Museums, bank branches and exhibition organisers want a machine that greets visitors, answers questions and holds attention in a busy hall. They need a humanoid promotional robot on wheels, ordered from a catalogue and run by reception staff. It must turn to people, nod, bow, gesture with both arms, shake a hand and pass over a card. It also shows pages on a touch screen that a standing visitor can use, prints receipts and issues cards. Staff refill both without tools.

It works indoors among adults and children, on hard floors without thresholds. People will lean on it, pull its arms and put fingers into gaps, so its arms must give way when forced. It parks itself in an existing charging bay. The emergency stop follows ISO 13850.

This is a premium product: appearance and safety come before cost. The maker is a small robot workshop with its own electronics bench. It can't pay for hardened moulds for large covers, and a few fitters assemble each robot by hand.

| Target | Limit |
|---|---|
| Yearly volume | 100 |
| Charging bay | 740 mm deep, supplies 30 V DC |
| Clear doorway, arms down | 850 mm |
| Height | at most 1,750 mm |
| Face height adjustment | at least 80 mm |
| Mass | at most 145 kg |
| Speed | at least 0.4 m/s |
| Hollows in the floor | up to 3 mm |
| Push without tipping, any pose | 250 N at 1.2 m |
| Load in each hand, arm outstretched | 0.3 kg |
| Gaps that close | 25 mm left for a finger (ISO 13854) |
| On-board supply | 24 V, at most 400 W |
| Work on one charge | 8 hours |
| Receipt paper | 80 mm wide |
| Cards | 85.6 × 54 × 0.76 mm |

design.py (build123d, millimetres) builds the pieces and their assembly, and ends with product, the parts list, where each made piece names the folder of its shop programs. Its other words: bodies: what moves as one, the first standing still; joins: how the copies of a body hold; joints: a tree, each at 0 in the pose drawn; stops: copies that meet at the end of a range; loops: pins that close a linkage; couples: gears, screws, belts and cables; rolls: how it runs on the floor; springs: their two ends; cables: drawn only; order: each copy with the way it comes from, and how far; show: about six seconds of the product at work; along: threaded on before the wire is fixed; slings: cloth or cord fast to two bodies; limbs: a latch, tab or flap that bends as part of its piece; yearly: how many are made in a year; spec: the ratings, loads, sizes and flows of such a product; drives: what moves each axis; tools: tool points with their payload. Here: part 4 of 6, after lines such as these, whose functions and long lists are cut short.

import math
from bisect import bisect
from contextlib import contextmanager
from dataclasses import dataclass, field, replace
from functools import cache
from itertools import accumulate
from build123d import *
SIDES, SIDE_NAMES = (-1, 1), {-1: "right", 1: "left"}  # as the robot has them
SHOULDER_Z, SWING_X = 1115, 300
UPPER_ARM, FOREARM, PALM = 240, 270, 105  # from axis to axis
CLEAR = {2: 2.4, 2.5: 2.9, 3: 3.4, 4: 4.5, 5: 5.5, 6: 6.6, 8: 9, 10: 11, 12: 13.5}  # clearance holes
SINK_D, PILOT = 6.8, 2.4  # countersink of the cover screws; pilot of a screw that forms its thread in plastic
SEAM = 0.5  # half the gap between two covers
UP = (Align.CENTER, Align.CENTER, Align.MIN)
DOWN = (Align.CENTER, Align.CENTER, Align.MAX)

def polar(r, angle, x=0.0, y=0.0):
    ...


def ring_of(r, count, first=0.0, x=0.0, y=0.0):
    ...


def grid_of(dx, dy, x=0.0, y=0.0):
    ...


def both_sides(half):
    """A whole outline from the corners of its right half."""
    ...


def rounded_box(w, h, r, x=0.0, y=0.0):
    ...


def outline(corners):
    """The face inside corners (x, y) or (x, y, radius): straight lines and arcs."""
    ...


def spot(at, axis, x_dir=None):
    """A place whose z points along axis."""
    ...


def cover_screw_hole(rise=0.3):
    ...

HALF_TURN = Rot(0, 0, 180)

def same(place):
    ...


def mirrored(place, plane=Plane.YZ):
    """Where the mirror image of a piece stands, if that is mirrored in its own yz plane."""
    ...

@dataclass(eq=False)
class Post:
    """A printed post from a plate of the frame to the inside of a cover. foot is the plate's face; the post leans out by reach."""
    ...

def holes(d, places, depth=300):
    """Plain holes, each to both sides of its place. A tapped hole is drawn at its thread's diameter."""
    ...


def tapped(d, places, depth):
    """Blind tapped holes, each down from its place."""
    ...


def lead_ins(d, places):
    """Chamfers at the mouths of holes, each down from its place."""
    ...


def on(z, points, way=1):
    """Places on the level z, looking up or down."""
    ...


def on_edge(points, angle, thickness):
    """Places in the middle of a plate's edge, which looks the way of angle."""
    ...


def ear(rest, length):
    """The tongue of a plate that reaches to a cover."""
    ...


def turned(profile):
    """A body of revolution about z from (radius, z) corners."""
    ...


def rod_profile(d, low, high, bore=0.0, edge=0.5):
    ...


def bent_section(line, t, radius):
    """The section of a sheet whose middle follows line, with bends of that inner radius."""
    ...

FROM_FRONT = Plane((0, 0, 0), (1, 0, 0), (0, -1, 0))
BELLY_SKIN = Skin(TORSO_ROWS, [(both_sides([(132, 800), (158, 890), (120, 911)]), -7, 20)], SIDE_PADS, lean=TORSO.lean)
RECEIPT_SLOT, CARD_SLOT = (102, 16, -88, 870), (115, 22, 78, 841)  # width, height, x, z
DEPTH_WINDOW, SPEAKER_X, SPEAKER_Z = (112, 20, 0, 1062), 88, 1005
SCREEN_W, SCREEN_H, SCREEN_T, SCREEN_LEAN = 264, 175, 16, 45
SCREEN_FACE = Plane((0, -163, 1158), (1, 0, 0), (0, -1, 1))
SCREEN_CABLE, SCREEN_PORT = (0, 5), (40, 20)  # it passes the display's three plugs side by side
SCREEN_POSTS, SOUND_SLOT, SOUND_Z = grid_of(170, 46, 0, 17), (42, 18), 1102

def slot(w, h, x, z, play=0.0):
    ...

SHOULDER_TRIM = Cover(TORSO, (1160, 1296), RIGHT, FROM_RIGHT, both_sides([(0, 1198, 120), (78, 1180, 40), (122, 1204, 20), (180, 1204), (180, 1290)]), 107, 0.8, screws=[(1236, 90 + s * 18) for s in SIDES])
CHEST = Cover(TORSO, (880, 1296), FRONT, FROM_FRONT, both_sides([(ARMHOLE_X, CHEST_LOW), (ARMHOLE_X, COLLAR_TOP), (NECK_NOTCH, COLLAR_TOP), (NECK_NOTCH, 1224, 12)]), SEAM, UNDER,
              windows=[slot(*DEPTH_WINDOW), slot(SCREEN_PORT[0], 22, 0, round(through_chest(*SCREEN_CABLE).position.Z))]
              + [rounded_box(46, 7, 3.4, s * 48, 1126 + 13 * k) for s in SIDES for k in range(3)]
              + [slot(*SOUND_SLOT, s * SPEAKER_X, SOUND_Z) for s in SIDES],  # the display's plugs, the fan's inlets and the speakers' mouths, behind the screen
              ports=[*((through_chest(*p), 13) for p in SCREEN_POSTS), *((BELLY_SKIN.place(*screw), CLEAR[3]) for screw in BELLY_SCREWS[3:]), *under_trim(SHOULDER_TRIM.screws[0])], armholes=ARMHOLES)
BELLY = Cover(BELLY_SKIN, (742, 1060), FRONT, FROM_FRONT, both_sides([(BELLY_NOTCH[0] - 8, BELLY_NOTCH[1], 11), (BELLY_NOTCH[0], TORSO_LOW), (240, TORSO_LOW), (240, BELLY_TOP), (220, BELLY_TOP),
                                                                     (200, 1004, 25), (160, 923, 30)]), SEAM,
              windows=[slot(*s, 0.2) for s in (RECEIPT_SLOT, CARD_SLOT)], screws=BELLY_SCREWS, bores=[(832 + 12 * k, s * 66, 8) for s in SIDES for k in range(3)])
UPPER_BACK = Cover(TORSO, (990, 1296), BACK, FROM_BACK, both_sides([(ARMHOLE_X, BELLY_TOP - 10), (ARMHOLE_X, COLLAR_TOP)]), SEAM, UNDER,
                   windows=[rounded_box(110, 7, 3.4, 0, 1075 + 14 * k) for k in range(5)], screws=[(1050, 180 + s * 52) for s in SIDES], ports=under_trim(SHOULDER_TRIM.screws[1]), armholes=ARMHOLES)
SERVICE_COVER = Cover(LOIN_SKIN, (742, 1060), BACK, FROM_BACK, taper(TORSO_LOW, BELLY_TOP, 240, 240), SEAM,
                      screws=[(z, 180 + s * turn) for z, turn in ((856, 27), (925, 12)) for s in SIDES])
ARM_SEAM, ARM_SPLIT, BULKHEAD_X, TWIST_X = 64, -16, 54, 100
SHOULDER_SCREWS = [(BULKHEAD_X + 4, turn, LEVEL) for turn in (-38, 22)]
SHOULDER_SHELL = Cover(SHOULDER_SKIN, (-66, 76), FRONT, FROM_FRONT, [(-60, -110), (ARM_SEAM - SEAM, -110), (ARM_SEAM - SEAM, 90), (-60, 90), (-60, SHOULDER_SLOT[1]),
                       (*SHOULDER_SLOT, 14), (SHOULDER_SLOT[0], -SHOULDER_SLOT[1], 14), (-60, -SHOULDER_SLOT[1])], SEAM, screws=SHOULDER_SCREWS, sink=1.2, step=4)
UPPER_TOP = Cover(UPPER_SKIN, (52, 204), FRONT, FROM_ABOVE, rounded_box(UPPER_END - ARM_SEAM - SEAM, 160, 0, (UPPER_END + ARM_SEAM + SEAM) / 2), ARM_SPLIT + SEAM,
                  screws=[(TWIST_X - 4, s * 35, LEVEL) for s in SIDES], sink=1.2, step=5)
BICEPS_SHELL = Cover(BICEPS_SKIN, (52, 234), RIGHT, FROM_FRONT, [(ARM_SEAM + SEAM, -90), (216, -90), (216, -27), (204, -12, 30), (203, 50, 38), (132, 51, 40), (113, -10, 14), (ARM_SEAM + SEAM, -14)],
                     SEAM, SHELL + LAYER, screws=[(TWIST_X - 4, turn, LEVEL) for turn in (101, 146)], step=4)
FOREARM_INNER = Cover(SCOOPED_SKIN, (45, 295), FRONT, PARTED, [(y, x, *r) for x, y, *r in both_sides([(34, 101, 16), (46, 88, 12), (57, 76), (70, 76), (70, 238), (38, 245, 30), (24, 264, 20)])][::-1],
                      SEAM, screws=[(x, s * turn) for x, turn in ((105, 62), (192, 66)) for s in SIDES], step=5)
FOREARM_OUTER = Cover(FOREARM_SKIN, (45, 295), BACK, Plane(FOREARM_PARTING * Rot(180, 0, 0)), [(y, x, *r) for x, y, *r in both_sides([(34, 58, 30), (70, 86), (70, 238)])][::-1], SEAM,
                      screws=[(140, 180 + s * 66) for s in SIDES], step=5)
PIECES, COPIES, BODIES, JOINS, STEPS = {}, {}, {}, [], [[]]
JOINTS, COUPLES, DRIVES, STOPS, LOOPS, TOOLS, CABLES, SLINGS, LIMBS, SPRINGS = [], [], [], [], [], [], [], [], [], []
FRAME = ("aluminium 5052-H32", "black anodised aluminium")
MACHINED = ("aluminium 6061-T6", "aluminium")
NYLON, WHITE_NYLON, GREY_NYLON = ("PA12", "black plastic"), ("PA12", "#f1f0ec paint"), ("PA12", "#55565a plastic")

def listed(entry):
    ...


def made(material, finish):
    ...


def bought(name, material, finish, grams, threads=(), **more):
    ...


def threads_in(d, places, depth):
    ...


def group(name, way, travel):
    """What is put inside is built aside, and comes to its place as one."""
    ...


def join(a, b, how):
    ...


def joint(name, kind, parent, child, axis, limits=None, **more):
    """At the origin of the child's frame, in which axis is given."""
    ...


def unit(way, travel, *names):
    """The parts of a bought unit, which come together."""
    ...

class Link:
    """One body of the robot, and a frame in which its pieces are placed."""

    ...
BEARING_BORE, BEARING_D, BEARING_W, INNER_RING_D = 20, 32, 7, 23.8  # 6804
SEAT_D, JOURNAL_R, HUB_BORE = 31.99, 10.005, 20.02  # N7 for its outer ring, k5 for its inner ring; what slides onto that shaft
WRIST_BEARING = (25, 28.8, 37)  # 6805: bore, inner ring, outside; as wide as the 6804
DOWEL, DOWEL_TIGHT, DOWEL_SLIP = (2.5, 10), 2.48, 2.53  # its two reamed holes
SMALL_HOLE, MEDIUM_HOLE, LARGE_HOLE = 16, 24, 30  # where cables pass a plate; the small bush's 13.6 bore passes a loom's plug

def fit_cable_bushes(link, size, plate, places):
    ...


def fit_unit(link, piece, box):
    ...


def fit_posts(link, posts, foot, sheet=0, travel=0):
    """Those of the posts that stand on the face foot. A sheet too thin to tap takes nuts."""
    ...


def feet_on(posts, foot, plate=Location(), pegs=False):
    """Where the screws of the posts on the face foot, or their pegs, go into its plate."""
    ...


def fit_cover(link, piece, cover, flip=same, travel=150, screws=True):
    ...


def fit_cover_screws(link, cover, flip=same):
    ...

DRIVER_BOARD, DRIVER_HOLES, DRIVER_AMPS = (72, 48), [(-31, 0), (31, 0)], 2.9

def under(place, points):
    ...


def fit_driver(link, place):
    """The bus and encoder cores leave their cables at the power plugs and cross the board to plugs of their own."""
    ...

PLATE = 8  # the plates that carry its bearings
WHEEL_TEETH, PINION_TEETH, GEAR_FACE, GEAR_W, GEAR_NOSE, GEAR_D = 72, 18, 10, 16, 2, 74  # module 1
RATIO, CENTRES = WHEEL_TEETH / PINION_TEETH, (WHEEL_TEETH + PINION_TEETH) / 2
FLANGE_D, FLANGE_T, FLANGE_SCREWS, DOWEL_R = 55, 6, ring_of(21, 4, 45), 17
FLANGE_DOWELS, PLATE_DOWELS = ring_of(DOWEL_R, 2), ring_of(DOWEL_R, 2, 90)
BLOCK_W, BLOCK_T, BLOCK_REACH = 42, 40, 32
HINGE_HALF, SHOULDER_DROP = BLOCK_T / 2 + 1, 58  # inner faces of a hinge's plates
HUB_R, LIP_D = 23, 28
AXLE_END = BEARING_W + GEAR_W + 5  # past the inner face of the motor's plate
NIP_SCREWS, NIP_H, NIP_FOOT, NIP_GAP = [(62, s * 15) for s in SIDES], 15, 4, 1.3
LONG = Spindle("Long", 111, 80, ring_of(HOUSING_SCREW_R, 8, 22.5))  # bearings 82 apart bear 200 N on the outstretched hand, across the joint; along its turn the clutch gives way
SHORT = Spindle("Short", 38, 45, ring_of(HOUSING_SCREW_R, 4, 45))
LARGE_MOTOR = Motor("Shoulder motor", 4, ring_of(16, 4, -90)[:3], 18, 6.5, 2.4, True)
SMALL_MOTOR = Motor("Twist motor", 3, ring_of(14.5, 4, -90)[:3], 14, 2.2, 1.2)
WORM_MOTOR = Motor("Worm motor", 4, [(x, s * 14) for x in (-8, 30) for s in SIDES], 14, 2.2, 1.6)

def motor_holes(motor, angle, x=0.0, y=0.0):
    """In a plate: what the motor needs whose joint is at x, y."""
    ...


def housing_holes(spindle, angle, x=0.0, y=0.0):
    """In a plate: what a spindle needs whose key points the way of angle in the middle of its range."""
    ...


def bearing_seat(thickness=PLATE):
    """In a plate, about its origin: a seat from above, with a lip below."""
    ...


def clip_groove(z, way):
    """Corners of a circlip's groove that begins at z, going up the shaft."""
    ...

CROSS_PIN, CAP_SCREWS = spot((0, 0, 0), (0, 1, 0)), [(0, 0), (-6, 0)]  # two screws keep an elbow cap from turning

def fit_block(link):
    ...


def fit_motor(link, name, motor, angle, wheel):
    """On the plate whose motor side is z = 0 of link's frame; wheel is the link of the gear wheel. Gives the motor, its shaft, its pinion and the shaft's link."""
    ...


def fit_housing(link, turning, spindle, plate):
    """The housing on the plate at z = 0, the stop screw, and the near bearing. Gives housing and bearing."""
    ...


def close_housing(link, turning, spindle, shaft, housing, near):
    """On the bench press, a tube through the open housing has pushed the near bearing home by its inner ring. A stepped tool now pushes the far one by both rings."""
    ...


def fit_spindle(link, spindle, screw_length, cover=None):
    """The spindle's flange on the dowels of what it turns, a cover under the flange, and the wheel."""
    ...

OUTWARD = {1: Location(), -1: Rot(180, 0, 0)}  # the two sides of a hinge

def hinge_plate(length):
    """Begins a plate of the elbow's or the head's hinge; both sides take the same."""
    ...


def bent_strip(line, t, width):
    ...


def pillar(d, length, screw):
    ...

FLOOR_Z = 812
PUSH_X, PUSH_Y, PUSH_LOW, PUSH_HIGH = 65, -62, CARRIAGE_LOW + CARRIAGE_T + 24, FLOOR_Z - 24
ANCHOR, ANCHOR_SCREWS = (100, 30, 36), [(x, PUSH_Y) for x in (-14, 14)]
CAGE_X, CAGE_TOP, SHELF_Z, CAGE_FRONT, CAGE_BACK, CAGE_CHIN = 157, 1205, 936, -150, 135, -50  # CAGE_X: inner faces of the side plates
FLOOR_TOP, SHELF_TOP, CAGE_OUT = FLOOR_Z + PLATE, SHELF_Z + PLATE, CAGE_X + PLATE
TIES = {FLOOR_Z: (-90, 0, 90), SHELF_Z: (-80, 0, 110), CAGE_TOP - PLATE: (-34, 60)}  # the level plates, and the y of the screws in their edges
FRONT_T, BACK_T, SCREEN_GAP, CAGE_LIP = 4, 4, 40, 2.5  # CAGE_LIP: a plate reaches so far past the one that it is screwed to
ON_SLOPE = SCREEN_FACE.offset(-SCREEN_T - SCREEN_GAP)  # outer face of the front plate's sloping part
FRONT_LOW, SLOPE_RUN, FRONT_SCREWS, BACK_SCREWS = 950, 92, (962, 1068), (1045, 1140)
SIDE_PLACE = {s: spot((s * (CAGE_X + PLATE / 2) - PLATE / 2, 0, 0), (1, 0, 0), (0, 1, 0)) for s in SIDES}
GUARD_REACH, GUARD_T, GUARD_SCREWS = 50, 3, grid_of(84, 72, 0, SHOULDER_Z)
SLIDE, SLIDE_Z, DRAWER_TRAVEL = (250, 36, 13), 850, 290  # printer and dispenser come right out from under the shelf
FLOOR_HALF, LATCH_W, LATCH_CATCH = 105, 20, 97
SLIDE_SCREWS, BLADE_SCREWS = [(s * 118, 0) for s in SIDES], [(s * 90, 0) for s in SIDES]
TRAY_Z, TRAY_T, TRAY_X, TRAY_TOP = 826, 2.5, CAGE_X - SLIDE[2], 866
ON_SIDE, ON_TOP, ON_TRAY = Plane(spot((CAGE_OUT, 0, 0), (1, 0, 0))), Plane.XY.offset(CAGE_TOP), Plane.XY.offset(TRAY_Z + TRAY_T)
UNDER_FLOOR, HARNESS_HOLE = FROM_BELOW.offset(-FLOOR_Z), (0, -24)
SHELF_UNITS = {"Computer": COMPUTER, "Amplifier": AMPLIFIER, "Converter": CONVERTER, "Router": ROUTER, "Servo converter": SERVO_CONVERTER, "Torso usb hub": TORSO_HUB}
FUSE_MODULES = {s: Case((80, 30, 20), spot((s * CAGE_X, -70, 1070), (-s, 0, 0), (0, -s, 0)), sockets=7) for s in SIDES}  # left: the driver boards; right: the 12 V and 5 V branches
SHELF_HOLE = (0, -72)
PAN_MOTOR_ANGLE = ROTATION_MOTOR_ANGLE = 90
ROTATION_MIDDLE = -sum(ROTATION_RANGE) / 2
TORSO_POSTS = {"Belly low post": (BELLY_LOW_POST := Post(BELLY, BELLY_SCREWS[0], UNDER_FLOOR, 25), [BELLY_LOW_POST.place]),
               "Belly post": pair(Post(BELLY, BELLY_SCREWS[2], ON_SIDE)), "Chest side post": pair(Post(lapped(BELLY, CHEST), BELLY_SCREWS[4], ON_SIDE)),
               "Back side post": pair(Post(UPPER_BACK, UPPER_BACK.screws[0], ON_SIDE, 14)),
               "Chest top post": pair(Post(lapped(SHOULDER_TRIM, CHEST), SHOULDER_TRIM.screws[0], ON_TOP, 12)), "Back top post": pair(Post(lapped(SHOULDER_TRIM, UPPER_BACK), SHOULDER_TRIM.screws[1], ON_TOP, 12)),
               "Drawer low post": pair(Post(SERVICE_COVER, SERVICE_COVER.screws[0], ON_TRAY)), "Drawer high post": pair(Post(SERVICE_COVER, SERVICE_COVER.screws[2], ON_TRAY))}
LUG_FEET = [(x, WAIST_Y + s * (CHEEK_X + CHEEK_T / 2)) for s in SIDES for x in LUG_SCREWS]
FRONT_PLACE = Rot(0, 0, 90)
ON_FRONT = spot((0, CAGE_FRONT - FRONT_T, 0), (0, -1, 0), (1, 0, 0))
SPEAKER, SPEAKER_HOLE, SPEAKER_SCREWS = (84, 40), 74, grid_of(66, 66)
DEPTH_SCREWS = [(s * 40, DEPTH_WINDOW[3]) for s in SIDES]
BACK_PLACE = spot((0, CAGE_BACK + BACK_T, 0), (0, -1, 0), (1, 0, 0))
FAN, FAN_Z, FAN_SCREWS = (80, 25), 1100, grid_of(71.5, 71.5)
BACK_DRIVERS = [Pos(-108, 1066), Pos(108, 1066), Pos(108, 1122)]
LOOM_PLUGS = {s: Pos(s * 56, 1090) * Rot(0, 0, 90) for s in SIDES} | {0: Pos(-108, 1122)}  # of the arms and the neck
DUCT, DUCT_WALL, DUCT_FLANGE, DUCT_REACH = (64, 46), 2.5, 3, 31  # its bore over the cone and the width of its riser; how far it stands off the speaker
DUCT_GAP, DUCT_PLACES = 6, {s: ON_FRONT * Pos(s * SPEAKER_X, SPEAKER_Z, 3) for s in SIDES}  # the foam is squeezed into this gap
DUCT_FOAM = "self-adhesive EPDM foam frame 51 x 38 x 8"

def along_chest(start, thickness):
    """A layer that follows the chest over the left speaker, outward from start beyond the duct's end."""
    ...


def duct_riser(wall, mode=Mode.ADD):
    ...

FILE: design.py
@made(*NYLON)
def make_left_speaker_duct():
    """It leads the front of the cone up to the chest's slot, which opens under the screen, and leaves the torso to its back."""
    beyond = along_chest(0, 40)
    with BuildPart() as duct:
        duct_riser(DUCT_WALL)
        add(beyond, mode=Mode.SUBTRACT)
        Cylinder(DUCT[0] / 2 + DUCT_WALL, DUCT_REACH, align=UP)
        with BuildSketch():
            RectangleRounded(SPEAKER[0], SPEAKER[0], 12)
        extrude(amount=DUCT_FLANGE)
        holes(DUCT[0], [(0, 0)], 2 * (DUCT_REACH - DUCT_WALL))
        duct_riser(0, Mode.SUBTRACT)
        holes(CLEAR[4], SPEAKER_SCREWS, 10)
    return duct.part


@made(*NYLON)
def make_right_speaker_duct():
    return mirror(make_left_speaker_duct(), Plane.YZ)


@bought(DUCT_FOAM, "foam", "black rubber", 2)
def make_left_duct_seal():
    """Drawn squeezed, and a few tenths into the chest that presses it."""
    foam = along_chest(0, DUCT_GAP + 0.3)
    with BuildPart() as seal:
        duct_riser(DUCT_WALL)
        duct_riser(0, Mode.SUBTRACT)
        add(foam, mode=Mode.INTERSECT)
    return seal.part


@bought(DUCT_FOAM, "foam", "black rubber", 2)
def make_right_duct_seal():
    return mirror(make_left_duct_seal(), Plane.YZ)


DEPTH_SENSOR = (110, 18, 56)


@bought("depth camera 110 mm, USB, 5 V", "plastic", "black plastic", 140, threads_in(3, on(0, [(x, 0) for x, _ in DEPTH_SCREWS], -1), 8))
def make_depth_sensor():
    with BuildPart() as sensor:
        with BuildSketch():
            RectangleRounded(*DEPTH_SENSOR[:2], 3)
        extrude(amount=DEPTH_SENSOR[2])
        holes(3, [(x, 0) for x, _ in DEPTH_SCREWS], 16)
        holes(10, on(DEPTH_SENSOR[2], [(-38, 0), (0, 0), (38, 0)]), 2)
    return sensor.part


@bought("fan 80 x 25, 24 V, 2 W", "plastic", "black plastic", 80)
def make_fan():
    with BuildPart() as fan:
        with BuildSketch():
            RectangleRounded(FAN[0], FAN[0], 4)
            Circle(FAN[0] / 2 - 2, mode=Mode.SUBTRACT)
            Circle(16)
            with PolarLocations(27, 7):
                Rectangle(25, 1.5, rotation=12)
        extrude(amount=FAN[1])
        holes(CLEAR[4], FAN_SCREWS)
    return fan.part


DISPLAY, DISPLAY_ACTIVE = (246, 157, 7), (218, 136)  # 10.1 inch, 16:10
DISPLAY_SOCKETS = [(-10, (14, 4.6)), (5.5, (8.4, 2.6)), (15.5, (5.5, 5.5))]  # HDMI type A, USB-C for touch, and 12 V; their plugs stand straight back through tray and chest
SCREEN_CHIN = (46, 9)  # half width and height of the tab under the screen
SCREEN_FLOOR, DISPLAY_SEAT, MAGNET, MAGNETS = 4, -DISPLAY[2] - 1, (10, 3), grid_of(210, 120)


@made("PA12", "#0b0b0d paint")
def make_screen_tray():
    with BuildPart() as tray:
        with BuildSketch():
            add(outline(both_sides([(SCREEN_CHIN[0], -SCREEN_H / 2 - SCREEN_CHIN[1], 10), (SCREEN_CHIN[0] + 14, -SCREEN_H / 2, 10), (SCREEN_W / 2, -SCREEN_H / 2, 10), (SCREEN_W / 2, SCREEN_H / 2, 10)])))
        extrude(amount=-SCREEN_T)
        fillet(tray.edges().group_by(Axis.Z)[0], 6)
        fillet(tray.edges().group_by(Axis.Z)[-1], 2)
        with BuildSketch():
            RectangleRounded(DISPLAY[0] + 0.6, DISPLAY[1] + 0.6, 3.3)
        extrude(amount=DISPLAY_SEAT, mode=Mode.SUBTRACT)
        with BuildSketch():
            RectangleRounded(DISPLAY[0] - 12, DISPLAY[1] - 12, 3)
        extrude(amount=SCREEN_FLOOR - SCREEN_T, mode=Mode.SUBTRACT)
        holes(CLEAR[4], SCREEN_POSTS)
        with BuildSketch(), Locations(SCREEN_CABLE):
            RectangleRounded(*SCREEN_PORT, 4)
        extrude(amount=-SCREEN_T, mode=Mode.SUBTRACT)
        with Locations(on(DISPLAY_SEAT, MAGNETS)):
            Cylinder(MAGNET[0] / 2 + 3, SCREEN_FLOOR + 1, align=DOWN)
        holes(MAGNET[0] + 0.3, on(DISPLAY_SEAT, MAGNETS), 2 * MAGNET[1])
    return tray.part


@listed({"bought": "MAGNET 10x3"})
def make_magnet():
    return turned(rod_profile(MAGNET[0], 0, MAGNET[1], edge=0.2))


@bought("touch display 10.1 inch, 1280 x 800, HDMI, USB-C (touch) and 12 V sockets in its steel back", "steel and glass", "#101018 glass", 430)
def make_display():
    with BuildPart() as display:
        with BuildSketch():
            RectangleRounded(*DISPLAY[:2], 3)
        extrude(amount=DISPLAY[2])
        with Locations((0, 0, DISPLAY[2])):
            Box(*DISPLAY_ACTIVE, 0.6, mode=Mode.SUBTRACT)
        for x, size in DISPLAY_SOCKETS:
            with Locations(Pos(*SCREEN_CABLE) * Pos(x, 0)):
                Box(*size, 10, mode=Mode.SUBTRACT)
    return display.part


DRAWER_FRONT = -150  # the mouths of printer and dispenser
BEZEL_BACK, BEZEL_PROUD, FUNNEL = DRAWER_FRONT - 1.5, 4, 14


def slot_bezel(w, h, x, z, slit):
    """Drawn in the view from the front. Its face follows the belly from one end of the slot to the other; its back is a funnel close to the unit's mouth."""
    ends = [-BELLY_SKIN.point(BELLY_SKIN.run_at(z), BELLY_SKIN.turn_at(z, x + s * w / 2))[1] + BEZEL_PROUD + 3 for s in SIDES]
    with BuildPart() as bezel:
        with BuildSketch(Plane.XY.offset(-BEZEL_BACK)):
            add(outline(slot(w, h, 0, 0)))
            RectangleRounded(*slit, 1, mode=Mode.SUBTRACT)
        extrude(amount=80)
        for depth, size in ((0, (w - 5, h - 4)), (FUNNEL, slit)):
            with BuildSketch(Plane.XY.offset(depth - BEZEL_BACK)):
                RectangleRounded(*size, 1)
        loft(mode=Mode.SUBTRACT)
        split(bisect_by=Plane((0, 0, round(sum(ends) / 2)), z_dir=(round(ends[0] - ends[1]), 0, w)), keep=Keep.BOTTOM)
    return bezel.part


@made("PA12", "#4f7a1e paint")
def make_receipt_bezel():
    return slot_bezel(*RECEIPT_SLOT, (85, 4))  # paper 80 or 82.5 wide


@made(*NYLON)
def make_card_bezel():
    return slot_bezel(*CARD_SLOT, (88, 5))  # ID-1 cards, 85.6 x 54


# The drawer at the back carries printer and card dispenser, which are loaded from above once it is out. A finger under the cover's lower edge lifts its latch.
SLIDE_UNIT = "three-member over-travel ball bearing drawer slide 250 x 36 x 13, travel 290, 35 kg"
SLIDE_POCKET, MEMBER, SLIDE_STAGE = (224, 24), 4.2, DRAWER_TRAVEL / 2  # each member is this thick, and runs half the travel on the one before
LATCH_ROOT, LATCH_T, LATCH_BARB, LATCH_LEVER, LATCH_LIFT = 140, 2, 3.5, (110, 122, 800), 6  # the lever's front, back and underside; the leaf lifts by 6 degrees
LATCH_Z, LATCH_FOOT, LATCH_SCREWS = FLOOR_TOP + 1, 3, [(s * 16, 152) for s in SIDES]
TRAY_LINE = [(s * (TRAY_X - TRAY_T / 2), z) for s in SIDES for z in (TRAY_Z + TRAY_T / 2, TRAY_TOP)[::s]]
PRINTER, DISPENSER = (102, 150, 96), (104, 190, 100)
DRAWER_UNITS = {piece: (size, Pos(x, DRAWER_FRONT + size[1] / 2, TRAY_Z + TRAY_T))  # each in line with its slot
                for piece, size, (_, _, x, _) in (("Receipt printer", PRINTER, RECEIPT_SLOT), ("Card dispenser", DISPENSER, CARD_SLOT))}


def slide_member(k):
    """Begins the member k, counted from the wall. Its lug meets the ends of the pocket in the member before."""
    low = k * (SLIDE[2] - MEMBER) / 2
    with Locations((0, 0, low)):
        Box(SLIDE[0], SLIDE[1] - 6 * k, MEMBER, align=UP)
    if k < 2:
        with Locations((0, 0, low + MEMBER / 2)):
            Box(*SLIDE_POCKET, MEMBER, align=UP, mode=Mode.SUBTRACT)
    if k:
        with Locations((-SLIDE_STAGE / 2, 0, low)):
            Box(SLIDE_POCKET[0] - SLIDE_STAGE, SLIDE_POCKET[1] - 0.1, MEMBER / 2 + 0.15, align=DOWN)


@bought(SLIDE_UNIT, "zinc steel", "zinc steel", 150, threads_in(4, on(0, SLIDE_SCREWS, -1), MEMBER))
def make_slide_rail():
    with BuildPart() as rail:
        slide_member(0)
        holes(4, SLIDE_SCREWS)
    return rail.part


@bought(SLIDE_UNIT, "zinc steel", "zinc steel", 130)
def make_slide_middle():
    with BuildPart() as middle:
        slide_member(1)
    return middle.part


@bought(SLIDE_UNIT, "zinc steel", "zinc steel", 100, threads_in(4, on(SLIDE[2], BLADE_SCREWS), MEMBER))
def make_slide_runner():
    with BuildPart() as runner:
        slide_member(2)
        holes(4, BLADE_SCREWS)
    return runner.part


@made(*NYLON)
def make_drawer_latch():
    """A leaf under the tray, with a lever behind the cage's floor. Its barb rides up the floor's edge on a slope of 25 degrees, and drops in."""
    (front, back, low), top, barb, catch = LATCH_LEVER, TRAY_Z + TRAY_T, FLOOR_TOP - LATCH_BARB, LATCH_CATCH - 0.3
    with BuildPart() as latch:
        with BuildSketch(Plane.YZ):
            add(outline([(catch - 12, LATCH_Z), (catch - 2, barb), (catch, barb), (catch, LATCH_Z), (back - 4, LATCH_Z, 1), (back - 4, low + 3, 2), (front, low + 3), (front, low), (back, low, 2), (back, LATCH_Z, 1),
                         (LATCH_ROOT + 6, LATCH_Z), (LATCH_ROOT + 6, top), (LATCH_ROOT, top), (LATCH_ROOT, LATCH_Z + LATCH_T, 1.5), (catch - 12, LATCH_Z + LATCH_T)]))
        extrude(amount=LATCH_W / 2, both=True)
        with BuildSketch(Plane.XY.offset(top)), Locations((0, LATCH_ROOT + 9)):
            RectangleRounded(44, 18, 3)
        extrude(amount=LATCH_FOOT)
        holes(CLEAR[4], on(top, LATCH_SCREWS), 10)
    return latch.part


def unit_feet(size):
    return grid_of(size[0] - 34, size[1] - 64)


@made("galvanised steel DX51D", "zinc steel")
def make_drawer_tray():
    blank = bent_strip(TRAY_LINE, TRAY_T, 400)
    with BuildPart() as tray:
        add(blank)
        with BuildSketch():
            add(outline(both_sides([(15, -10, 14), (15, -150), (125, -150), (125, -125), (TRAY_X + 5, -125), (TRAY_X + 5, 125), (125, 125), (125, 135), (100, 158)])))
            add(outline(both_sides([(LATCH_W / 2 + 1, LATCH_CATCH - 15, 2), (LATCH_W / 2 + 1, LATCH_ROOT + 7, 2)])), mode=Mode.SUBTRACT)
        extrude(amount=TRAY_TOP + 1, mode=Mode.INTERSECT)
        for d, pegs in ((CLEAR[4], False), (CLEAR[3], True)):
            holes(d, on(TRAY_Z, feet_on(TORSO_POSTS, ON_TRAY, pegs=pegs)), 10)
        holes(CLEAR[4], on(TRAY_Z, [p for size, place in DRAWER_UNITS.values() for p in under(place, unit_feet(size))] + LATCH_SCREWS), 10)
        holes(CLEAR[4], [spot((0, y, SLIDE_Z), (1, 0, 0)) for y, _ in BLADE_SCREWS], 400)
    return tray.part


def drawer_unit(size, mouth_z):
    with BuildPart() as case:
        Box(*size, align=UP)
        chamfer(case.edges().filter_by(Axis.X).group_by(Axis.Z)[-1], 14)
        holes(4, unit_feet(size), 16)
        with Locations((0, -size[1] / 2, mouth_z - TRAY_Z - TRAY_T)):
            Box(88, 12, 4, mode=Mode.SUBTRACT)
    return case.part


@bought("thermal receipt printer 80 mm with cutter, 24 V, USB", "steel and plastic", "dark grey plastic", 1100, threads_in(4, on(0, unit_feet(PRINTER), -1), 8))
def make_receipt_printer():
    return drawer_unit(PRINTER, RECEIPT_SLOT[3])


@bought("card dispenser for ID-1 cards, 24 V, RS-232", "steel and plastic", "zinc steel", 1400, threads_in(4, on(0, unit_feet(DISPENSER), -1), 8))
def make_card_dispenser():
    return drawer_unit(DISPENSER, CARD_SLOT[3])


def spindle_frame(s):
    """Of the shoulder's rotation: z points out from the inner face of the side plate, y up."""
    return spot((s * CAGE_X, 0, SHOULDER_Z), (s, 0, 0), (0, s, 0))


PAN_FRAME = Pos(0, 0, CAGE_TOP - PLATE)


def fit_drawer(torso):
    """Gives the drawer, and the middle member of the slide that it rides on."""
    drawer, middles, slides = Link("drawer"), {s: Link(f"{side} slide") for s, side in SIDE_NAMES.items()}, {}
    with group("drawer", (0, 1, 0), 320):
        drawer.put("Drawer tray")
        for s in SIDES:
            wall = spot((s * CAGE_X, 0, SLIDE_Z), (-s, 0, 0), (0, 1, 0))
            slides[s] = unit((s, 0, 0), 20, torso.add("Slide rail", wall), middles[s].add("Slide middle", wall), drawer.add("Slide runner", wall))
            drawer.at(wall).screws("Button", 4, 6, on(SLIDE[2] + TRAY_T, BLADE_SCREWS))
        for piece, (size, place) in DRAWER_UNITS.items():
            drawer.put(piece, place, 50)
            drawer.at(place).screws("Button", 4, 8, on(-TRAY_T, unit_feet(size), -1))
        fit_posts(drawer, TORSO_POSTS, ON_TRAY, TRAY_T)
    for s in SIDES:
        torso.screws("Button", 4, 12, [spot((s * CAGE_OUT, y, SLIDE_Z), (s, 0, 0)) for y, _ in SLIDE_SCREWS])
    latch = drawer.add("Drawer latch")
    STEPS[-1].append({"put": [latch], "path": [[0, 0, 35], [0, 100, 0]]})
    drawer.screws("Button", 4, 12, on(TRAY_Z + TRAY_T + LATCH_FOOT, LATCH_SCREWS))
    drawer.put_all("Post nut", on(TRAY_Z, LATCH_SCREWS, -1), 8)
    LIMBS.append({"name": "drawer latch", "of": latch, "box": [[-LATCH_W, LATCH_CATCH - 15, LATCH_LEVER[2] - 1], [LATCH_W, LATCH_ROOT - 2, TRAY_Z]],
                  "at": [0, LATCH_ROOT - 2, LATCH_Z + LATCH_T / 2], "axis": [-1, 0, 0], "range": [0, LATCH_LIFT]})
    after = {"drawer latch": LATCH_LIFT}
    for fixed, moving, members in ((torso, middles[-1], slides[-1][:2]), (torso, middles[1], slides[1][:2]), (middles[-1], drawer, slides[-1][1:])):
        joint(moving.name, "slide", fixed, moving.at(Pos(0, 0, SLIDE_Z)), (0, 1, 0), (0, SLIDE_STAGE), holds_by=slides[1][1:] if moving is middles[1] else [latch, "Cage floor-1"], after=after)
        STOPS.extend({"joint": moving.name, "at": at, "between": members[::-1]} for at in (0, SLIDE_STAGE))
        after = after | {moving.name: SLIDE_STAGE}
    return drawer, middles[-1]


def fit_ties(torso, z):
    torso.screws("Button", 5, 18, [spot((s * CAGE_OUT, y, z + PLATE / 2), (s, 0, 0)) for s in SIDES for y in TIES[z]])


def fit_floor(torso):
    with group("cage floor", (0, 0, 1), 60):
        floor = torso.put("Cage floor", Pos(0, 0, FLOOR_Z))
        fit_cable_bushes(torso, "Medium", floor, on(FLOOR_TOP, [HARNESS_HOLE]))
        torso.put("Push rod anchor", Pos(0, PUSH_Y, FLOOR_Z) * Rot(180, 0, 0))
        torso.screws("Button", 8, 22, on(FLOOR_TOP, ANCHOR_SCREWS))
        fit_posts(torso, TORSO_POSTS, UNDER_FLOOR)
    torso.screws("Button", 5, 16, on(FLOOR_TOP, LUG_FEET))
    return floor


def fit_cage_side(s, torso, shoulder):
    """On the bench: the shoulder's block and spindle, the side plate with its bearings, the motor, and the guards. Gives the motor and the wheel."""
    side, frame, outer = SIDE_NAMES[s], torso.at(spindle_frame(s)), spot((s * CAGE_OUT, 0, 0), (s, 0, 0), (0, s, 0))
    fit_block(Link(shoulder.name, arm_frame(s) * OUTWARD[-1]))
    shaft, wheel = fit_spindle(shoulder, LONG, 18)
    with group(f"{side} cage side", (-s, 0, 0), LONG.housing + 20):
        housing, near = fit_housing(frame.at(Rot(0, 0, s * ROTATION_MIDDLE)), shoulder, LONG, torso.put("Cage side plate", SIDE_PLACE[s]))
        fit_unit(torso, "Fuse module", FUSE_MODULES[s])
    close_housing(frame, shoulder, LONG, shaft, housing, near)
    motor = fit_motor(frame, f"{side} shoulder rotation", LARGE_MOTOR, ROTATION_MOTOR_ANGLE, shoulder)
    torso.at(outer).standoffs(4, GUARD_REACH, on(0, GUARD_SCREWS))
    for k in SIDES:
        guard = torso.at(outer * Pos(0, 0, GUARD_REACH + GUARD_T / 2) * Rot(0, 90 - 90 * k, 0) * Pos(0, 0, -GUARD_T / 2))
        guard.put("Shoulder guard", travel=70, way=(1, 0, 0))
    torso.at(outer).screws("Button", 4, 10, on(GUARD_REACH + GUARD_T, GUARD_SCREWS))
    return motor, wheel


def fit_shelf(torso):
    with group("cage shelf", (0, -1, 0), 290):
        fit_cable_bushes(torso, "Medium", torso.put("Cage shelf", Pos(0, 0, SHELF_Z)), on(SHELF_TOP, [SHELF_HOLE]))
        for piece, box in SHELF_UNITS.items():
            fit_unit(torso, piece, box)
    fit_ties(torso, SHELF_Z)


def close_cage(torso):
    front, back = torso.at(ON_FRONT), torso.at(BACK_PLACE)
    for foot in (ON_SIDE, ON_TOP):
        fit_posts(torso, TORSO_POSTS, foot)
    with group("cage front", (0, -1, 0), 120):
        fit_cable_bushes(torso, "Large", torso.put("Cage front plate", FRONT_PLACE), [ON_SLOPE.location * Pos(*SCREEN_CABLE)])
        for s, side in SIDE_NAMES.items():
            front.put("Speaker", Pos(s * SPEAKER_X, SPEAKER_Z), 45)
            duct = torso.at(DUCT_PLACES[s])
            join(duct.put(f"{side.title()} speaker duct"), duct.put(f"{side.title()} duct seal", travel=20), "glue")
            duct.screws("Button", 4, 12, on(DUCT_FLANGE, SPEAKER_SCREWS))
        front.put("Depth sensor", Pos(0, DEPTH_WINDOW[3]))
        front.screws("Button", 3, 10, on(-FRONT_T, DEPTH_SCREWS, -1))
    front.screws("Button", 4, 12, on(0, [(s * (CAGE_X + PLATE / 2), z) for s in SIDES for z in FRONT_SCREWS]))
    with group("cage back", (0, 1, 0), 40):
        plate = back.put("Cage back plate")
        for clip in back.put_all("Loom plug", [place * Pos(0, 0, BACK_T) for place in LOOM_PLUGS.values()], 20):
            join(clip, plate, "glue")
        back.put("Fan", Pos(0, FAN_Z, BACK_T))
        back.at(Pos(0, FAN_Z)).screws("Button", 4, 30, on(BACK_T + FAN[1], FAN_SCREWS))
        for place in BACK_DRIVERS:
            fit_driver(back, place * Pos(0, 0, BACK_T))
    back.screws("Button", 4, 12, on(0, [(s * (CAGE_X + PLATE / 2), z) for s in SIDES for z in BACK_SCREWS], -1))

def fit_torso_covers(torso, drawer):
    fit_cover(torso, "Chest", CHEST, travel=220)
    with group("upper back", (0, 1, 0), 200):
        back = fit_cover(torso, "Upper back", UPPER_BACK, screws=False)
        join(torso.put("Neck collar"), back, "glue")
    fit_cover_screws(torso, UPPER_BACK)
    with group("belly", (0, -1, 0), 220):
        belly = fit_cover(torso, "Belly", BELLY, screws=False)
        for piece, (_, _, x, z) in (("Receipt bezel", RECEIPT_SLOT), ("Card bezel", CARD_SLOT)):
            join(torso.put(piece, FROM_FRONT.location * Pos(x, z), 70), belly, "glue")
    fit_cover_screws(torso, BELLY)
    fit_cover(drawer, "Service cover", SERVICE_COVER, travel=200)
    for piece, flip in (("Left shoulder trim", same), ("Right shoulder trim", mirrored)):
        fit_cover(torso, piece, SHOULDER_TRIM, flip)
    torso.at(ON_SLOPE.location).standoffs(4, SCREEN_GAP, on(0, SCREEN_POSTS))
    screen = torso.at(SCREEN_FACE.location)
    tray = screen.put("Screen tray")
    screen.screws("Button", 4, 12, on(SCREEN_FLOOR - SCREEN_T, SCREEN_POSTS))
    magnets = screen.put_all("Magnet", on(DISPLAY_SEAT - MAGNET[1], MAGNETS), 6)
    display = screen.put("Display", Pos(0, 0, DISPLAY_SEAT))  # a suction cup lifts it out, to reach the tray's screws
    for magnet in magnets:
        join(magnet, tray, "glue")
        join(display, magnet, "magnet")


# ---------------------------------------------------------------- shoulder and upper arm, along x from the swing axis
SWING_MOTOR_ANGLE, TWIST_MOTOR_ANGLE = 45, 180
BULKHEAD_TO, TWIST_FROM = BULKHEAD_X + PLATE, TWIST_X - PLATE
UPPER_MID, LOWER_MID = HINGE_HALF + PLATE / 2, -SHOULDER_DROP - PLATE / 2
BULKHEAD_SCREWS = [(s * y, z) for y, z in ((7, UPPER_MID), (8, LOWER_MID)) for s in SIDES]
ELBOW_PLATE_X = UPPER_ARM - BLOCK_REACH - PLATE
SPINE, SPINE_Z, SPINE_SCREWS, ARM_PILLARS = (ELBOW_PLATE_X - TWIST_X, 52), 26, (-15, 15), [(s * 23, -27) for s in SIDES]
ARM_PILLAR = (10, SPINE[0], 4)
ARM_TIES = [(y, SPINE_Z + PLATE / 2) for y in SPINE_SCREWS] + ARM_PILLARS
ELBOW_CUP_SCREWS, ELBOW_PLATE_LOW, SHOULDER_CABLE = (-9, 9), -36, (31, 0)


def across(x):
    """A plate across the arm: its x is the arm's y, its y points up."""
    return spot((x, 0, 0), (1, 0, 0), (0, 1, 0))


def rests_in(plate, covers):
    return [plate.inverse() * cover.rest(*screw, (4.5, PLATE / 2)) for cover in covers for screw in cover.screws]


@made(*FRAME)
def make_shoulder_upper_plate():
    with BuildPart() as plate:
        with BuildSketch():
            Circle(BLOCK_W / 2)
            Rectangle(BULKHEAD_X, 27, align=(Align.MIN, Align.CENTER))
        extrude(amount=PLATE)
        bearing_seat()
        holes(SMALL_HOLE, [SHOULDER_CABLE])
        tapped(4, on_edge([(BULKHEAD_X, y) for y, _ in BULKHEAD_SCREWS[:2]], 0, PLATE), 10)
    return plate.part


@made(*FRAME)
def make_shoulder_lower_plate():
    """It has the motor's holes on both sides, and so fits either arm."""
    with BuildPart() as plate:
        with BuildSketch():
            add(outline([(x, y, r) for y, x, r in both_sides([(HUB_R, -HUB_R, 20), (HUB_R, 0, 0), (45, 9, 6), (52, 30, 15), (46, BULKHEAD_X, 0)])]))
        extrude(amount=PLATE)
        bearing_seat()
        for s in SIDES:
            motor_holes(LARGE_MOTOR, s * SWING_MOTOR_ANGLE)
        tapped(4, on_edge([(BULKHEAD_X, y) for y, _ in BULKHEAD_SCREWS[2:]], 0, PLATE), 10)
    return plate.part


def countersunk(d, points, z):
    holes(CLEAR[d], points)
    with Locations(on(z, points)):
        Cone(CLEAR[d] / 2, 1.12 * d + 0.05, 1.12 * d + 0.05 - CLEAR[d] / 2, align=DOWN, mode=Mode.SUBTRACT)


@made(*FRAME)
def make_shoulder_bulkhead():
    rests = rests_in(across(BULKHEAD_X), (SHOULDER_SHELL, replace(SHOULDER_SHELL, screws=[(x, 180 - turn, level) for x, turn, level in SHOULDER_SCREWS])))
    with BuildPart() as plate:
        with BuildSketch():
            add(outline(both_sides([(36, LOWER_MID - 6, 6), (50, -45, 10), (50, 30, 10), (28, 42, 10)])))
            add([ear(rest, 22) for rest in rests])
        extrude(amount=PLATE)
        holes(SMALL_HOLE, [(0, 0)])
        holes(5, FLANGE_SCREWS)
        holes(DOWEL_TIGHT, PLATE_DOWELS)
        holes(12, [(s * 38, -8) for s in SIDES])
        countersunk(4, BULKHEAD_SCREWS, PLATE)
        tapped(3, rests, 9)
    return plate.part


TWIST_FRAME = spot((TWIST_X, 0, 0), (-1, 0, 0), (0, 0, 1))


@made(*FRAME)
def make_twist_plate():
    rests = rests_in(across(TWIST_FROM), (UPPER_TOP, BICEPS_SHELL))
    rests += [mirrored(rest) for rest in rests[2:]]
    with BuildPart() as plate:
        with BuildSketch():
            add(outline(both_sides([(9, -64.5, 8), (52, -36, 10), (52, -10, 10), (36, 44, 10)])))
            add([ear(rest, 26) for rest in rests])
        extrude(amount=PLATE)
        housing_holes(SHORT, -90)
        motor_holes(SMALL_MOTOR, -90)
        holes(CLEAR[4], ARM_TIES)
        tapped(3, rests, 9)
    return plate.part


@made(*FRAME)
def make_arm_spine():
    with BuildPart() as plate:
        Box(*SPINE, PLATE, align=UP)
        holes(3, DRIVER_HOLES)
        holes(16, [(s * 14, 0) for s in SIDES])
        tapped(4, [p for s in SIDES for p in on_edge([(s * SPINE[0] / 2, y) for y in SPINE_SCREWS], 90 - 90 * s, PLATE)], 10)
    return plate.part


@made(*MACHINED)
def make_arm_pillar():
    return pillar(*ARM_PILLAR)


@made(*FRAME)
def make_elbow_plate():
    with BuildPart() as plate:
        with BuildSketch():
            add(outline(both_sides([(30, ELBOW_PLATE_LOW, 6), (30, 36, 8)])))
        extrude(amount=PLATE)
        holes(SMALL_HOLE, [(0, 0)])
        holes(CLEAR[5], FLANGE_SCREWS)
        holes(DOWEL_SLIP, PLATE_DOWELS)
        holes(CLEAR[4], ARM_TIES)
        tapped(3, on_edge([(y, ELBOW_PLATE_LOW) for y in ELBOW_CUP_SCREWS], -90, PLATE), 9)
    return plate.part


# The elbow's caps are drawn about its axle: x along the upper arm, y up, z toward the viewer.
CAP_EDGE = [(-33, 0), (-29, -16), (-17, -28), (0, -33), (19, -31), (39, -22), (58, -8), (70, 10), (66, 29), (52, 48), (30, 63), (5, 70), (-20, 71), (-42, 71), (-55, 67), (-56, 53), (-46, 42), (-37, 29), (-33, 15)]
CAP_FROM, CAP_TO, CAP_WALL, CAP_CROWN = 48, 64, 2.5, 32
CAP_ROWS = [(CAP_FROM, 1), (54, 0.88), (59, 0.64), (62.5, 0.32), (CAP_TO, 0)]
DISC_D, DISC_T, DISC_SEAT, DISC_SCREWS, AXLE_TIP = 58, 2.5, 60, [(18, 0), (0, -18)], HINGE_HALF + AXLE_END
HOOD = [(-57, 56), (-56, 67, 4), (-44, 71, 12), (-27, 71), (-27, 68.5), (-43.5, 68.5, 10), (-53.6, 65, 2), (-54.5, 56)]  # reaches over the elbow to the other cap


def crowned(edge, crown, rows, wall=0.0):
    """A smooth body along z. Each row (z, share) is the closed curve through the points of edge, drawn in toward a circle of the radius crown."""
    ways = [Vector(*p).normalized() for p in edge]
    circle, sections = [(a + b + c).normalized() * crown for a, b, c in zip(ways[-1:] + ways, ways, ways[1:] + ways)], []
    for z, share in rows:
        points = [c + (Vector(*p) - c) * share + Vector(0, 0, z) for p, c in zip(edge, circle)]
        points = [p + Vector(0, 0, wall).cross((b - a).normalized()) for a, p, b in zip(points[-1:] + points, points, points[1:] + points)]
        sections.append(Wire([Edge.make_spline(points, periodic=True, parameters=list(range(len(edge) + 1)))]))
    return Solid.make_loft(sections)


def elbow_cap():
    dome, room = crowned(CAP_EDGE, CAP_CROWN, CAP_ROWS), crowned(CAP_EDGE, CAP_CROWN, [(z - 2, share) for z, share in CAP_ROWS[:3]], CAP_WALL)
    with BuildPart() as cap:
        add(dome)
        add(room, mode=Mode.SUBTRACT)
        with BuildSketch(Plane.XY.offset(SEAM)):
            add(outline(HOOD))
        extrude(amount=CAP_FROM + 1.5)
        with Locations((0, 0, AXLE_TIP)):
            Cylinder(22, DISC_SEAT - AXLE_TIP, align=UP)
        holes(DISC_D + 0.6, on(CAP_TO, [(0, 0)]), 2 * (CAP_TO - DISC_SEAT))
        holes(CLEAR[3], CAP_SCREWS)
        holes(6.4, on(DISC_SEAT, CAP_SCREWS[1:]), 8)
        holes(PILOT, DISC_SCREWS)
    return cap.part


@made(*WHITE_NYLON)
def make_elbow_cap_a():
    return elbow_cap()


@made(*WHITE_NYLON)
def make_elbow_cap_b():
    return mirror(elbow_cap(), Plane.YZ)


@made(*WHITE_NYLON)
def make_elbow_disc():
    """It lies sunk in the cap. Its middle screw goes on into the axle."""
    sink = cover_screw_hole()
    with BuildPart() as disc:
        Cylinder(DISC_D / 2, DISC_T, align=UP)
        with Locations(on(DISC_T, CAP_SCREWS[:1] + DISC_SCREWS)):
            add(sink, mode=Mode.SUBTRACT)
    return disc.part


ELBOW_CUP_R, ELBOW_CUP_SEAT, CUP_CHEEK, CUP_EYE, CUP_TURNS = 65, -47, 44.8, 28, (-130, -28, 8)  # its cheeks run on past the forearm's plates


def sector(radius, first, last):
    return outline([(0, 0), *(polar(radius, first + (last - first) * k / 3) for k in range(4))])


@made("PA12", "#0b0b0d paint")
def make_elbow_cup():
    """It shuts the underside of the joint, and both its sides up to the caps."""
    r, half = ELBOW_CUP_R - CAP_WALL / 2, CUP_CHEEK + CAP_WALL / 2
    section = bent_section([(CUP_EYE, -half), (r - 4, -half), (r, 0), (r - 4, half), (CUP_EYE, half)], CAP_WALL, 8)
    with BuildPart() as cup:
        revolve(Plane.XZ.rotated((0, 0, CUP_TURNS[0])) * section, Axis.Z, CUP_TURNS[2] - CUP_TURNS[0])
        with BuildSketch():
            add(sector(2 * r, CUP_TURNS[1], CUP_TURNS[2] + 5))
        extrude(amount=CUP_CHEEK - 0.2, both=True, mode=Mode.SUBTRACT)
        with BuildSketch():
            add(outline([(-40, ELBOW_PLATE_LOW), (-40, -49.5), (-31, -55.5), (-31, ELBOW_PLATE_LOW)]))
        extrude(amount=14, both=True)
        seats = [spot((-BLOCK_REACH - PLATE / 2, ELBOW_CUP_SEAT, z), (0, -1, 0)) for z in ELBOW_CUP_SCREWS]
        holes(CLEAR[3], seats, 30)
        holes(6.5, [seat * Pos(0, 0, 10) for seat in seats], 20)
    return cup.part


# ---------------------------------------------------------------- forearm and wrist, along x from the elbow
FOREARM_PLATE_L, CRADLE_FROM, CRADLE_TO, CRADLE_SCREWS = 221, 154, 192, [(160, 17.5), (172, 17.5)]
WRIST_HOUSING_FROM, WRIST_HOUSING_SCREWS = 197, grid_of(12, 37, 209)
GUARD_R, GUARD_TURNS, GUARD_FOOT, GUARD_FOOT_T = ELBOW_CUP_R + 1.5, (-104, -50), 88, 5
POINT_EDGE = [polar({-100: 73, -80: 87, -60: 91, -40: 82}.get(angle, 70), angle) for angle in range(-180, 180, 20)]  # the point of the elbow
POINT_ROWS = [(-46, 0.3), (-38, 0.68), (-22, 0.93), (0, 1), (22, 0.93), (38, 0.68), (46, 0.3)]
ON_FOREARM = Plane(spot((0, -HINGE_HALF - PLATE, 0), (0, -1, 0)))


def both_plates(post):
    return post, [post.place, mirrored(post.place, Plane.XZ) * HALF_TURN]


FOREARM_POSTS = {"Forearm upper post": both_plates(Post(FOREARM_INNER, FOREARM_INNER.screws[1], ON_FOREARM, 7, 9)),
                 "Forearm wrist post": both_plates(Post(FOREARM_INNER, FOREARM_INNER.screws[3], ON_FOREARM, 6, 15)),
                 "Forearm outer post": both_plates(Post(FOREARM_OUTER, FOREARM_OUTER.screws[0], ON_FOREARM, 26, 9))}
ELBOW_FRAME = spot((0, 0, 0), (0, -1, 0), (1, 0, 0))  # x along the arm, y up


@made(*FRAME)
def make_forearm_plate():
    feet, pegs = ([(x, s * y) for x, y in feet_on(FOREARM_POSTS, ON_FOREARM, ELBOW_FRAME, pegs)[::2] for s in SIDES] for pegs in (False, True))
    with BuildPart() as plate:
        hinge_plate(FOREARM_PLATE_L)
        holes(CLEAR[3], [(x, s * y) for x, y in CRADLE_SCREWS for s in SIDES] + WRIST_HOUSING_SCREWS)
        holes(4, feet)
        holes(CLEAR[3], pegs)
        holes(3, NIP_SCREWS)
        tapped(3, [p for s in SIDES for p in on_edge([(GUARD_FOOT, s * HUB_R)], s * 90, PLATE)], 9)
    return plate.part


@made(*NYLON)
def make_nip_guard():
    """On the plate of a forearm or of the head's hinge: it keeps fingers from where the pinion meets the wheel."""
    with BuildPart() as guard:
        with BuildSketch(), Locations((51, 0)):
            RectangleRounded(34, 42, 2)
        extrude(amount=NIP_H)
        holes(GEAR_D + 2 * NIP_GAP, [(0, 0)])
        holes(PINION_TEETH + 2 + 2 * NIP_GAP, [(CENTRES, 0)])
        with Locations((CENTRES + WORM_MOTOR.screws[0][0], 0)):
            Box(10, 50, 6, mode=Mode.SUBTRACT)  # room for the heads of the motor's screws
        holes(CLEAR[3], NIP_SCREWS)
        holes(6.4, on(NIP_H, NIP_SCREWS), 2 * (NIP_H - NIP_FOOT))
    return guard.part


GUARD_SEATS = [spot((GUARD_FOOT, -HUB_R - GUARD_FOOT_T, s * (HINGE_HALF + PLATE / 2)), (0, -1, 0)) for s in SIDES]


@made("PA12", "#0b0b0d paint")
def make_elbow_guard():
    """It goes with the forearm, and slides over the cup as the arm straightens."""
    dome, room = (crowned(POINT_EDGE, 70, [(z * (1 - wall / POINT_ROWS[-1][0]), share) for z, share in POINT_ROWS], wall) for wall in (0, CAP_WALL))
    stay = [polar(87, GUARD_TURNS[1] - 5), (GUARD_FOOT - 9, -HUB_R - 17), (GUARD_FOOT - 9, -HUB_R - 2)]
    with BuildPart() as guard:
        with BuildSketch():
            add(sector(120, *GUARD_TURNS))
        extrude(amount=50, both=True)
        add(dome, mode=Mode.INTERSECT)
        add(room, mode=Mode.SUBTRACT)
        with BuildSketch():
            add(bent_section(stay, 4, 4))
        extrude(amount=14, both=True)
        with BuildSketch():
            add(outline([polar(60, GUARD_TURNS[1] - 5), *stay, (55, stay[-1][1])]))
        extrude(amount=CAP_WALL / 2, both=True)
        holes(2 * GUARD_R, [(0, 0)])
        with Locations((GUARD_FOOT - 2, -HUB_R - GUARD_FOOT_T / 2)):
            Box(18, GUARD_FOOT_T, 2 * (HINGE_HALF + PLATE))
        holes(CLEAR[3], GUARD_SEATS, 12)
    return guard.part


SERVO, SERVO_NOSE, HORN_D, HORN_T = (46.5, 28.5, 34), 11.25, 20.5, 4  # its axis is z; the case lies toward -x
SERVO_SCREWS, HORN_SCREWS = [(-4, 0), (-28, 0)], ring_of(7, 4, 45)
SERVO_UNIT = "bus servo 46.5 x 28.5 x 34, 12 V, RS-485, 2 N m rated, 4.1 N m stall, with absolute encoder"
SERVO_SEATS = [spot((x, s * SERVO[1] / 2, z), (0, s, 0)) for x, z in SERVO_SCREWS for s in SIDES]
HORN_FACE = SERVO[2] / 2 + HORN_T


def servo_room(play, **mode):
    with Locations((SERVO_NOSE - SERVO[0] / 2, 0)):
        Box(SERVO[0] + 2 * play, SERVO[1] + 2 * play, SERVO[2] + 2 * play, **mode)


@bought(SERVO_UNIT, "aluminium", "black anodised aluminium", 72, threads_in(2.5, SERVO_SEATS, 5))
def make_wrist_servo():
    with BuildPart() as case:
        servo_room(0)
        fillet(case.edges().filter_by(Axis.Z), 3)
        holes(8.1, [(0, 0)])
        holes(2.5, SERVO_SEATS, 10)
    return case.part


HORN_SEATS = [p for s in SIDES for p in on(s * HORN_FACE, HORN_SCREWS, s)]


@bought(SERVO_UNIT, "aluminium", "aluminium", 10, threads_in(2.5, HORN_SEATS, HORN_T - 0.1))
def make_wrist_servo_horn():
    inner = SERVO[2] / 2 + 0.1
    body = turned([(0, -HORN_FACE), (HORN_D / 2, -HORN_FACE), (HORN_D / 2, -inner), (4, -inner), (4, inner), (HORN_D / 2, inner), (HORN_D / 2, HORN_FACE), (0, HORN_FACE)])
    with BuildPart() as horn:
        add(body)
        holes(2.5, HORN_SEATS, 2 * HORN_T)
    return horn.part


WRIST_SERVO_X = 172
ROTATION_SERVO = spot((WRIST_SERVO_X, 0, 0), (1, 0, 0), (0, 0, 1))
BEND_SERVO = Pos(FOREARM, 0, 0) * ELBOW_FRAME
HORN_X, WRIST_FLANGE_X, WRIST_FLANGE_D = WRIST_SERVO_X + HORN_FACE, FOREARM_PLATE_L + 7, 60  # the cable's loose turn lies between housing and flange
CRADLE_WALL, CORE_WALL, CORE_R, CORE_FROM, CORE_FLATS = 3.75, 7.75, 38, WRIST_FLANGE_X + 4, FOREARM - 21
WRIST_SEAT_D, WRIST_JOURNAL_R, WRIST_LIP_D, WRIST_BEARING_X = WRIST_BEARING[2] - 0.01, WRIST_BEARING[0] / 2 + 0.005, 33, FOREARM_PLATE_L - BEARING_W  # N7 and k5


def servo_screw_holes(servo, wall):
    holes(CLEAR[2.5], [servo * seat for seat in SERVO_SEATS], 2 * wall + 2)
    holes(5.5, [servo * seat * Pos(0, 0, wall + 15) for seat in SERVO_SEATS], 30)


@made("ABS", "black plastic")
def make_wrist_cradle():
    """Between the forearm's plates: it holds the servo that turns the hand."""
    with BuildPart() as cradle:
        with BuildSketch(Plane.XZ):
            add(outline([(CRADLE_FROM, -40), (CRADLE_TO, -40, 3), (CRADLE_TO, HUB_R), (CRADLE_FROM, HUB_R)]))
        extrude(amount=HINGE_HALF, both=True)
        with Locations(ROTATION_SERVO, ROTATION_SERVO * Pos(0, 0, -10)):
            servo_room(0.1, mode=Mode.SUBTRACT)
        holes(HORN_D + 2, [ROTATION_SERVO])
        servo_screw_holes(ROTATION_SERVO, CRADLE_WALL)
        holes(PILOT, [spot((x, s * HINGE_HALF, z), (0, s, 0)) for x, z in CRADLE_SCREWS for s in SIDES], 25)
    return cradle.part


WRIST_HOUSING = (2 * HINGE_HALF, 2 * HUB_R, FOREARM_PLATE_L - WRIST_HOUSING_FROM)


@made(*MACHINED)
def make_wrist_housing():
    """Its z runs along the forearm. Its two bearings stand 17 apart: a handshake of 50 N puts 510 N on each, a fifth of what they bear at rest, and none on the servo."""
    front, back = on(FOREARM_PLATE_L, [(0, 0)]), on(WRIST_HOUSING_FROM, [(0, 0)], -1)
    with BuildPart() as housing:
        with Locations(front):
            Box(*WRIST_HOUSING, align=DOWN)
        holes(LIP_D, front)
        holes(WRIST_LIP_D, front, 2 * (BEARING_W + 1))
        for d, face in ((WRIST_SEAT_D, front), (SEAT_D, back)):
            holes(d, face, 2 * BEARING_W)
            lead_ins(d, face)
        tapped(3, [spot((s * HINGE_HALF, z, x), (s, 0, 0)) for x, z in WRIST_HOUSING_SCREWS for s in SIDES], 7.5)
    return housing.part


CORE_CABLE, CORE_CABLE_MOUTH, CORE_SCREWS = (10, 20), (12.5, 18), ring_of(23, 4, 18)
HORN_WELL, HORN_WELL_X = 19.5, HORN_X + 21.5  # the horn's screws sit at the bottom of this well
WRIST_PROFILE = [(0, HORN_X), (JOURNAL_R - 0.5, HORN_X), (JOURNAL_R, HORN_X + 0.5), *clip_groove(WRIST_HOUSING_FROM, -1), (JOURNAL_R, WRIST_BEARING_X - 3), (WRIST_JOURNAL_R - 0.7, WRIST_BEARING_X - 3),
                 (WRIST_JOURNAL_R, WRIST_BEARING_X - 2.3), (WRIST_JOURNAL_R, FOREARM_PLATE_L), (WRIST_BEARING[1] / 2, FOREARM_PLATE_L), (WRIST_BEARING[1] / 2, WRIST_FLANGE_X),
                 (WRIST_FLANGE_D / 2, WRIST_FLANGE_X), (WRIST_FLANGE_D / 2, CORE_FROM), (0, CORE_FROM)]


@made(*MACHINED)
def make_wrist_spindle():
    """Its z runs along the forearm. It carries the hand in both bearings, between its collar and a circlip; the servo's horn only turns it."""
    blank = turned(WRIST_PROFILE)
    with BuildPart() as spindle:
        add(blank)
        holes(HORN_WELL, on(CORE_FROM, [(0, 0)]), 2 * (CORE_FROM - HORN_WELL_X))
        holes(CLEAR[2.5], on(CORE_FROM, HORN_SCREWS))
        holes(CLEAR[3], on(CORE_FROM, CORE_SCREWS), 10)
        holes(12, on(CORE_FROM, [CORE_CABLE_MOUTH]), 10)
        with Locations(on(WRIST_FLANGE_X, CORE_SCREWS, -1)):
            Cone(CLEAR[3] / 2, SINK_D / 2, (SINK_D - CLEAR[3]) / 2, align=DOWN, mode=Mode.SUBTRACT)
    return spindle.part


@made("PA12", "#0b0b0d paint")
def make_wrist_core():
    """Turns in the forearm and holds the servo that bends the hand."""
    barrel = turned([(0, CORE_FROM), (CORE_R - 3, CORE_FROM), (CORE_R - 1, CORE_FROM + 3), (CORE_R - 1, CORE_FLATS), (0, CORE_FLATS)])
    with BuildPart() as core:
        with Locations(across(0)):
            add(barrel)
        with Locations(across(CORE_FLATS)):
            Box(SERVO[2], 64, 11)
        with Locations(BEND_SERVO):
            Cylinder(CORE_R - 2, SERVO[2])
            with Locations((0, 0), (30, 0)):
                servo_room(0.1, mode=Mode.SUBTRACT)
        split(bisect_by=Plane.YZ.offset(FOREARM + 30), keep=Keep.BOTTOM)
        holes(HORN_WELL, [across(CORE_FROM)], 10)
        holes(PILOT, [across(CORE_FROM) * Pos(*p) for p in CORE_SCREWS], 28)
        holes(7, [across(FOREARM - 10) * Pos(*CORE_CABLE)], 100)
        holes(10, [across(CORE_FROM) * Pos(*CORE_CABLE_MOUTH)], 8)  # the cable enters here
        with Locations((FOREARM + 24, CORE_CABLE[0] / 2, 0)):
            Box(38, 20, 56, mode=Mode.SUBTRACT)  # the hand's cable swings here
        with Locations((FOREARM - 16, CORE_CABLE[0], SERVO[2] / 2)):
            Box(34, 5, 8, mode=Mode.SUBTRACT)  # and reaches the servo here
        servo_screw_holes(BEND_SERVO, CORE_WALL)
    return core.part


# ---------------------------------------------------------------- the left hand, about the wrist's axis: x outward, y to its back, z to the fingers
CUFF_ROWS = [(18, -6, 14, 80, 86, 36), (24, -6, 11, 86, 88, 36), (34, -6, 5, 88, 82, 34), (44, -5, 0, 90, 60, 26)]  # z, x, slant, width, depth, corner radius
PALM_ROWS = [(44, 80, 44, 17), (62, 100, 48, 17), (85, 112, 46, 16), (104, 114, 40, 14), (120, 104, 22, 8)]
GUARD_ROWS = [(2, 53, 8, 22), (8, 53, 19, 50), (22, 54, 27, 74), (40, 57, 25, 78), (56, 60, 17, 64), (68, 61, 10, 40), (74, 61, 4, 16)]  # z, x, thickness, depth
GUARD_WALL, CUFF_POCKET_TOP, CUFF_POCKETS = 4, 38, [rounded_box(22, 52, 8, -31), rounded_box(12, 56, 5, 25)]  # the band is hollowed from below
EAR_D, EAR_Y, EAR_WEB, WRIST_DISC_T = 34, 43.5, 6.5, 2.5
PALM_SCREWS, TENON = [(s * 20, 52) for s in SIDES], (16, 8, 14)
FINGER_X, FINGER_W, FINGER_HUB_D, FINGER_SHAFT = (-31, 0, 31), 23, 20, (6, 100)  # a square shaft and its length
FINGER_BUSH, FINGER_BUSH_X, FINGER_GEAR_X = (11, 6.4), (-46.3, 46.3), FINGER_X[0] / 2
FINGER_STEP, FINGER_WALL, FINGER_TIP = 8, 2.5, [(5, 0.86), (8.5, 0.6), (10.5, 0.2)]  # between its rows; its thinnest wall; how its end closes
FINGER_ROWS = [(50, 18, 21), (50, 19, 21.2), (50, 19.6, 21.4), (50, 21, 22), (56, 24, 26.5), (70, 23, 25.5), (80, 26, 28.5), (82, 25.5, 28.5), (90, 23, 26), (100, 25, 28), (102, 24, 26.5)]  # angle from the palm's plane, thickness, width
FINGER_RANGE = (-60, 41)  # from the flat hand to where the forefinger pinches a card against the thumb
FINGER_TEETH, FINGER_GEAR_W, FINGER_BACKLASH, FINGER_GEAR_BORE = 22, 5, 0.25, FINGER_SHAFT[0] + 0.1
MINI_SERVO, MINI_SPLINE, MINI_REACH = (30, 10, 32), 5, 5
MINI_OFFSET = 4  # from the servo's face to the middle of its gear
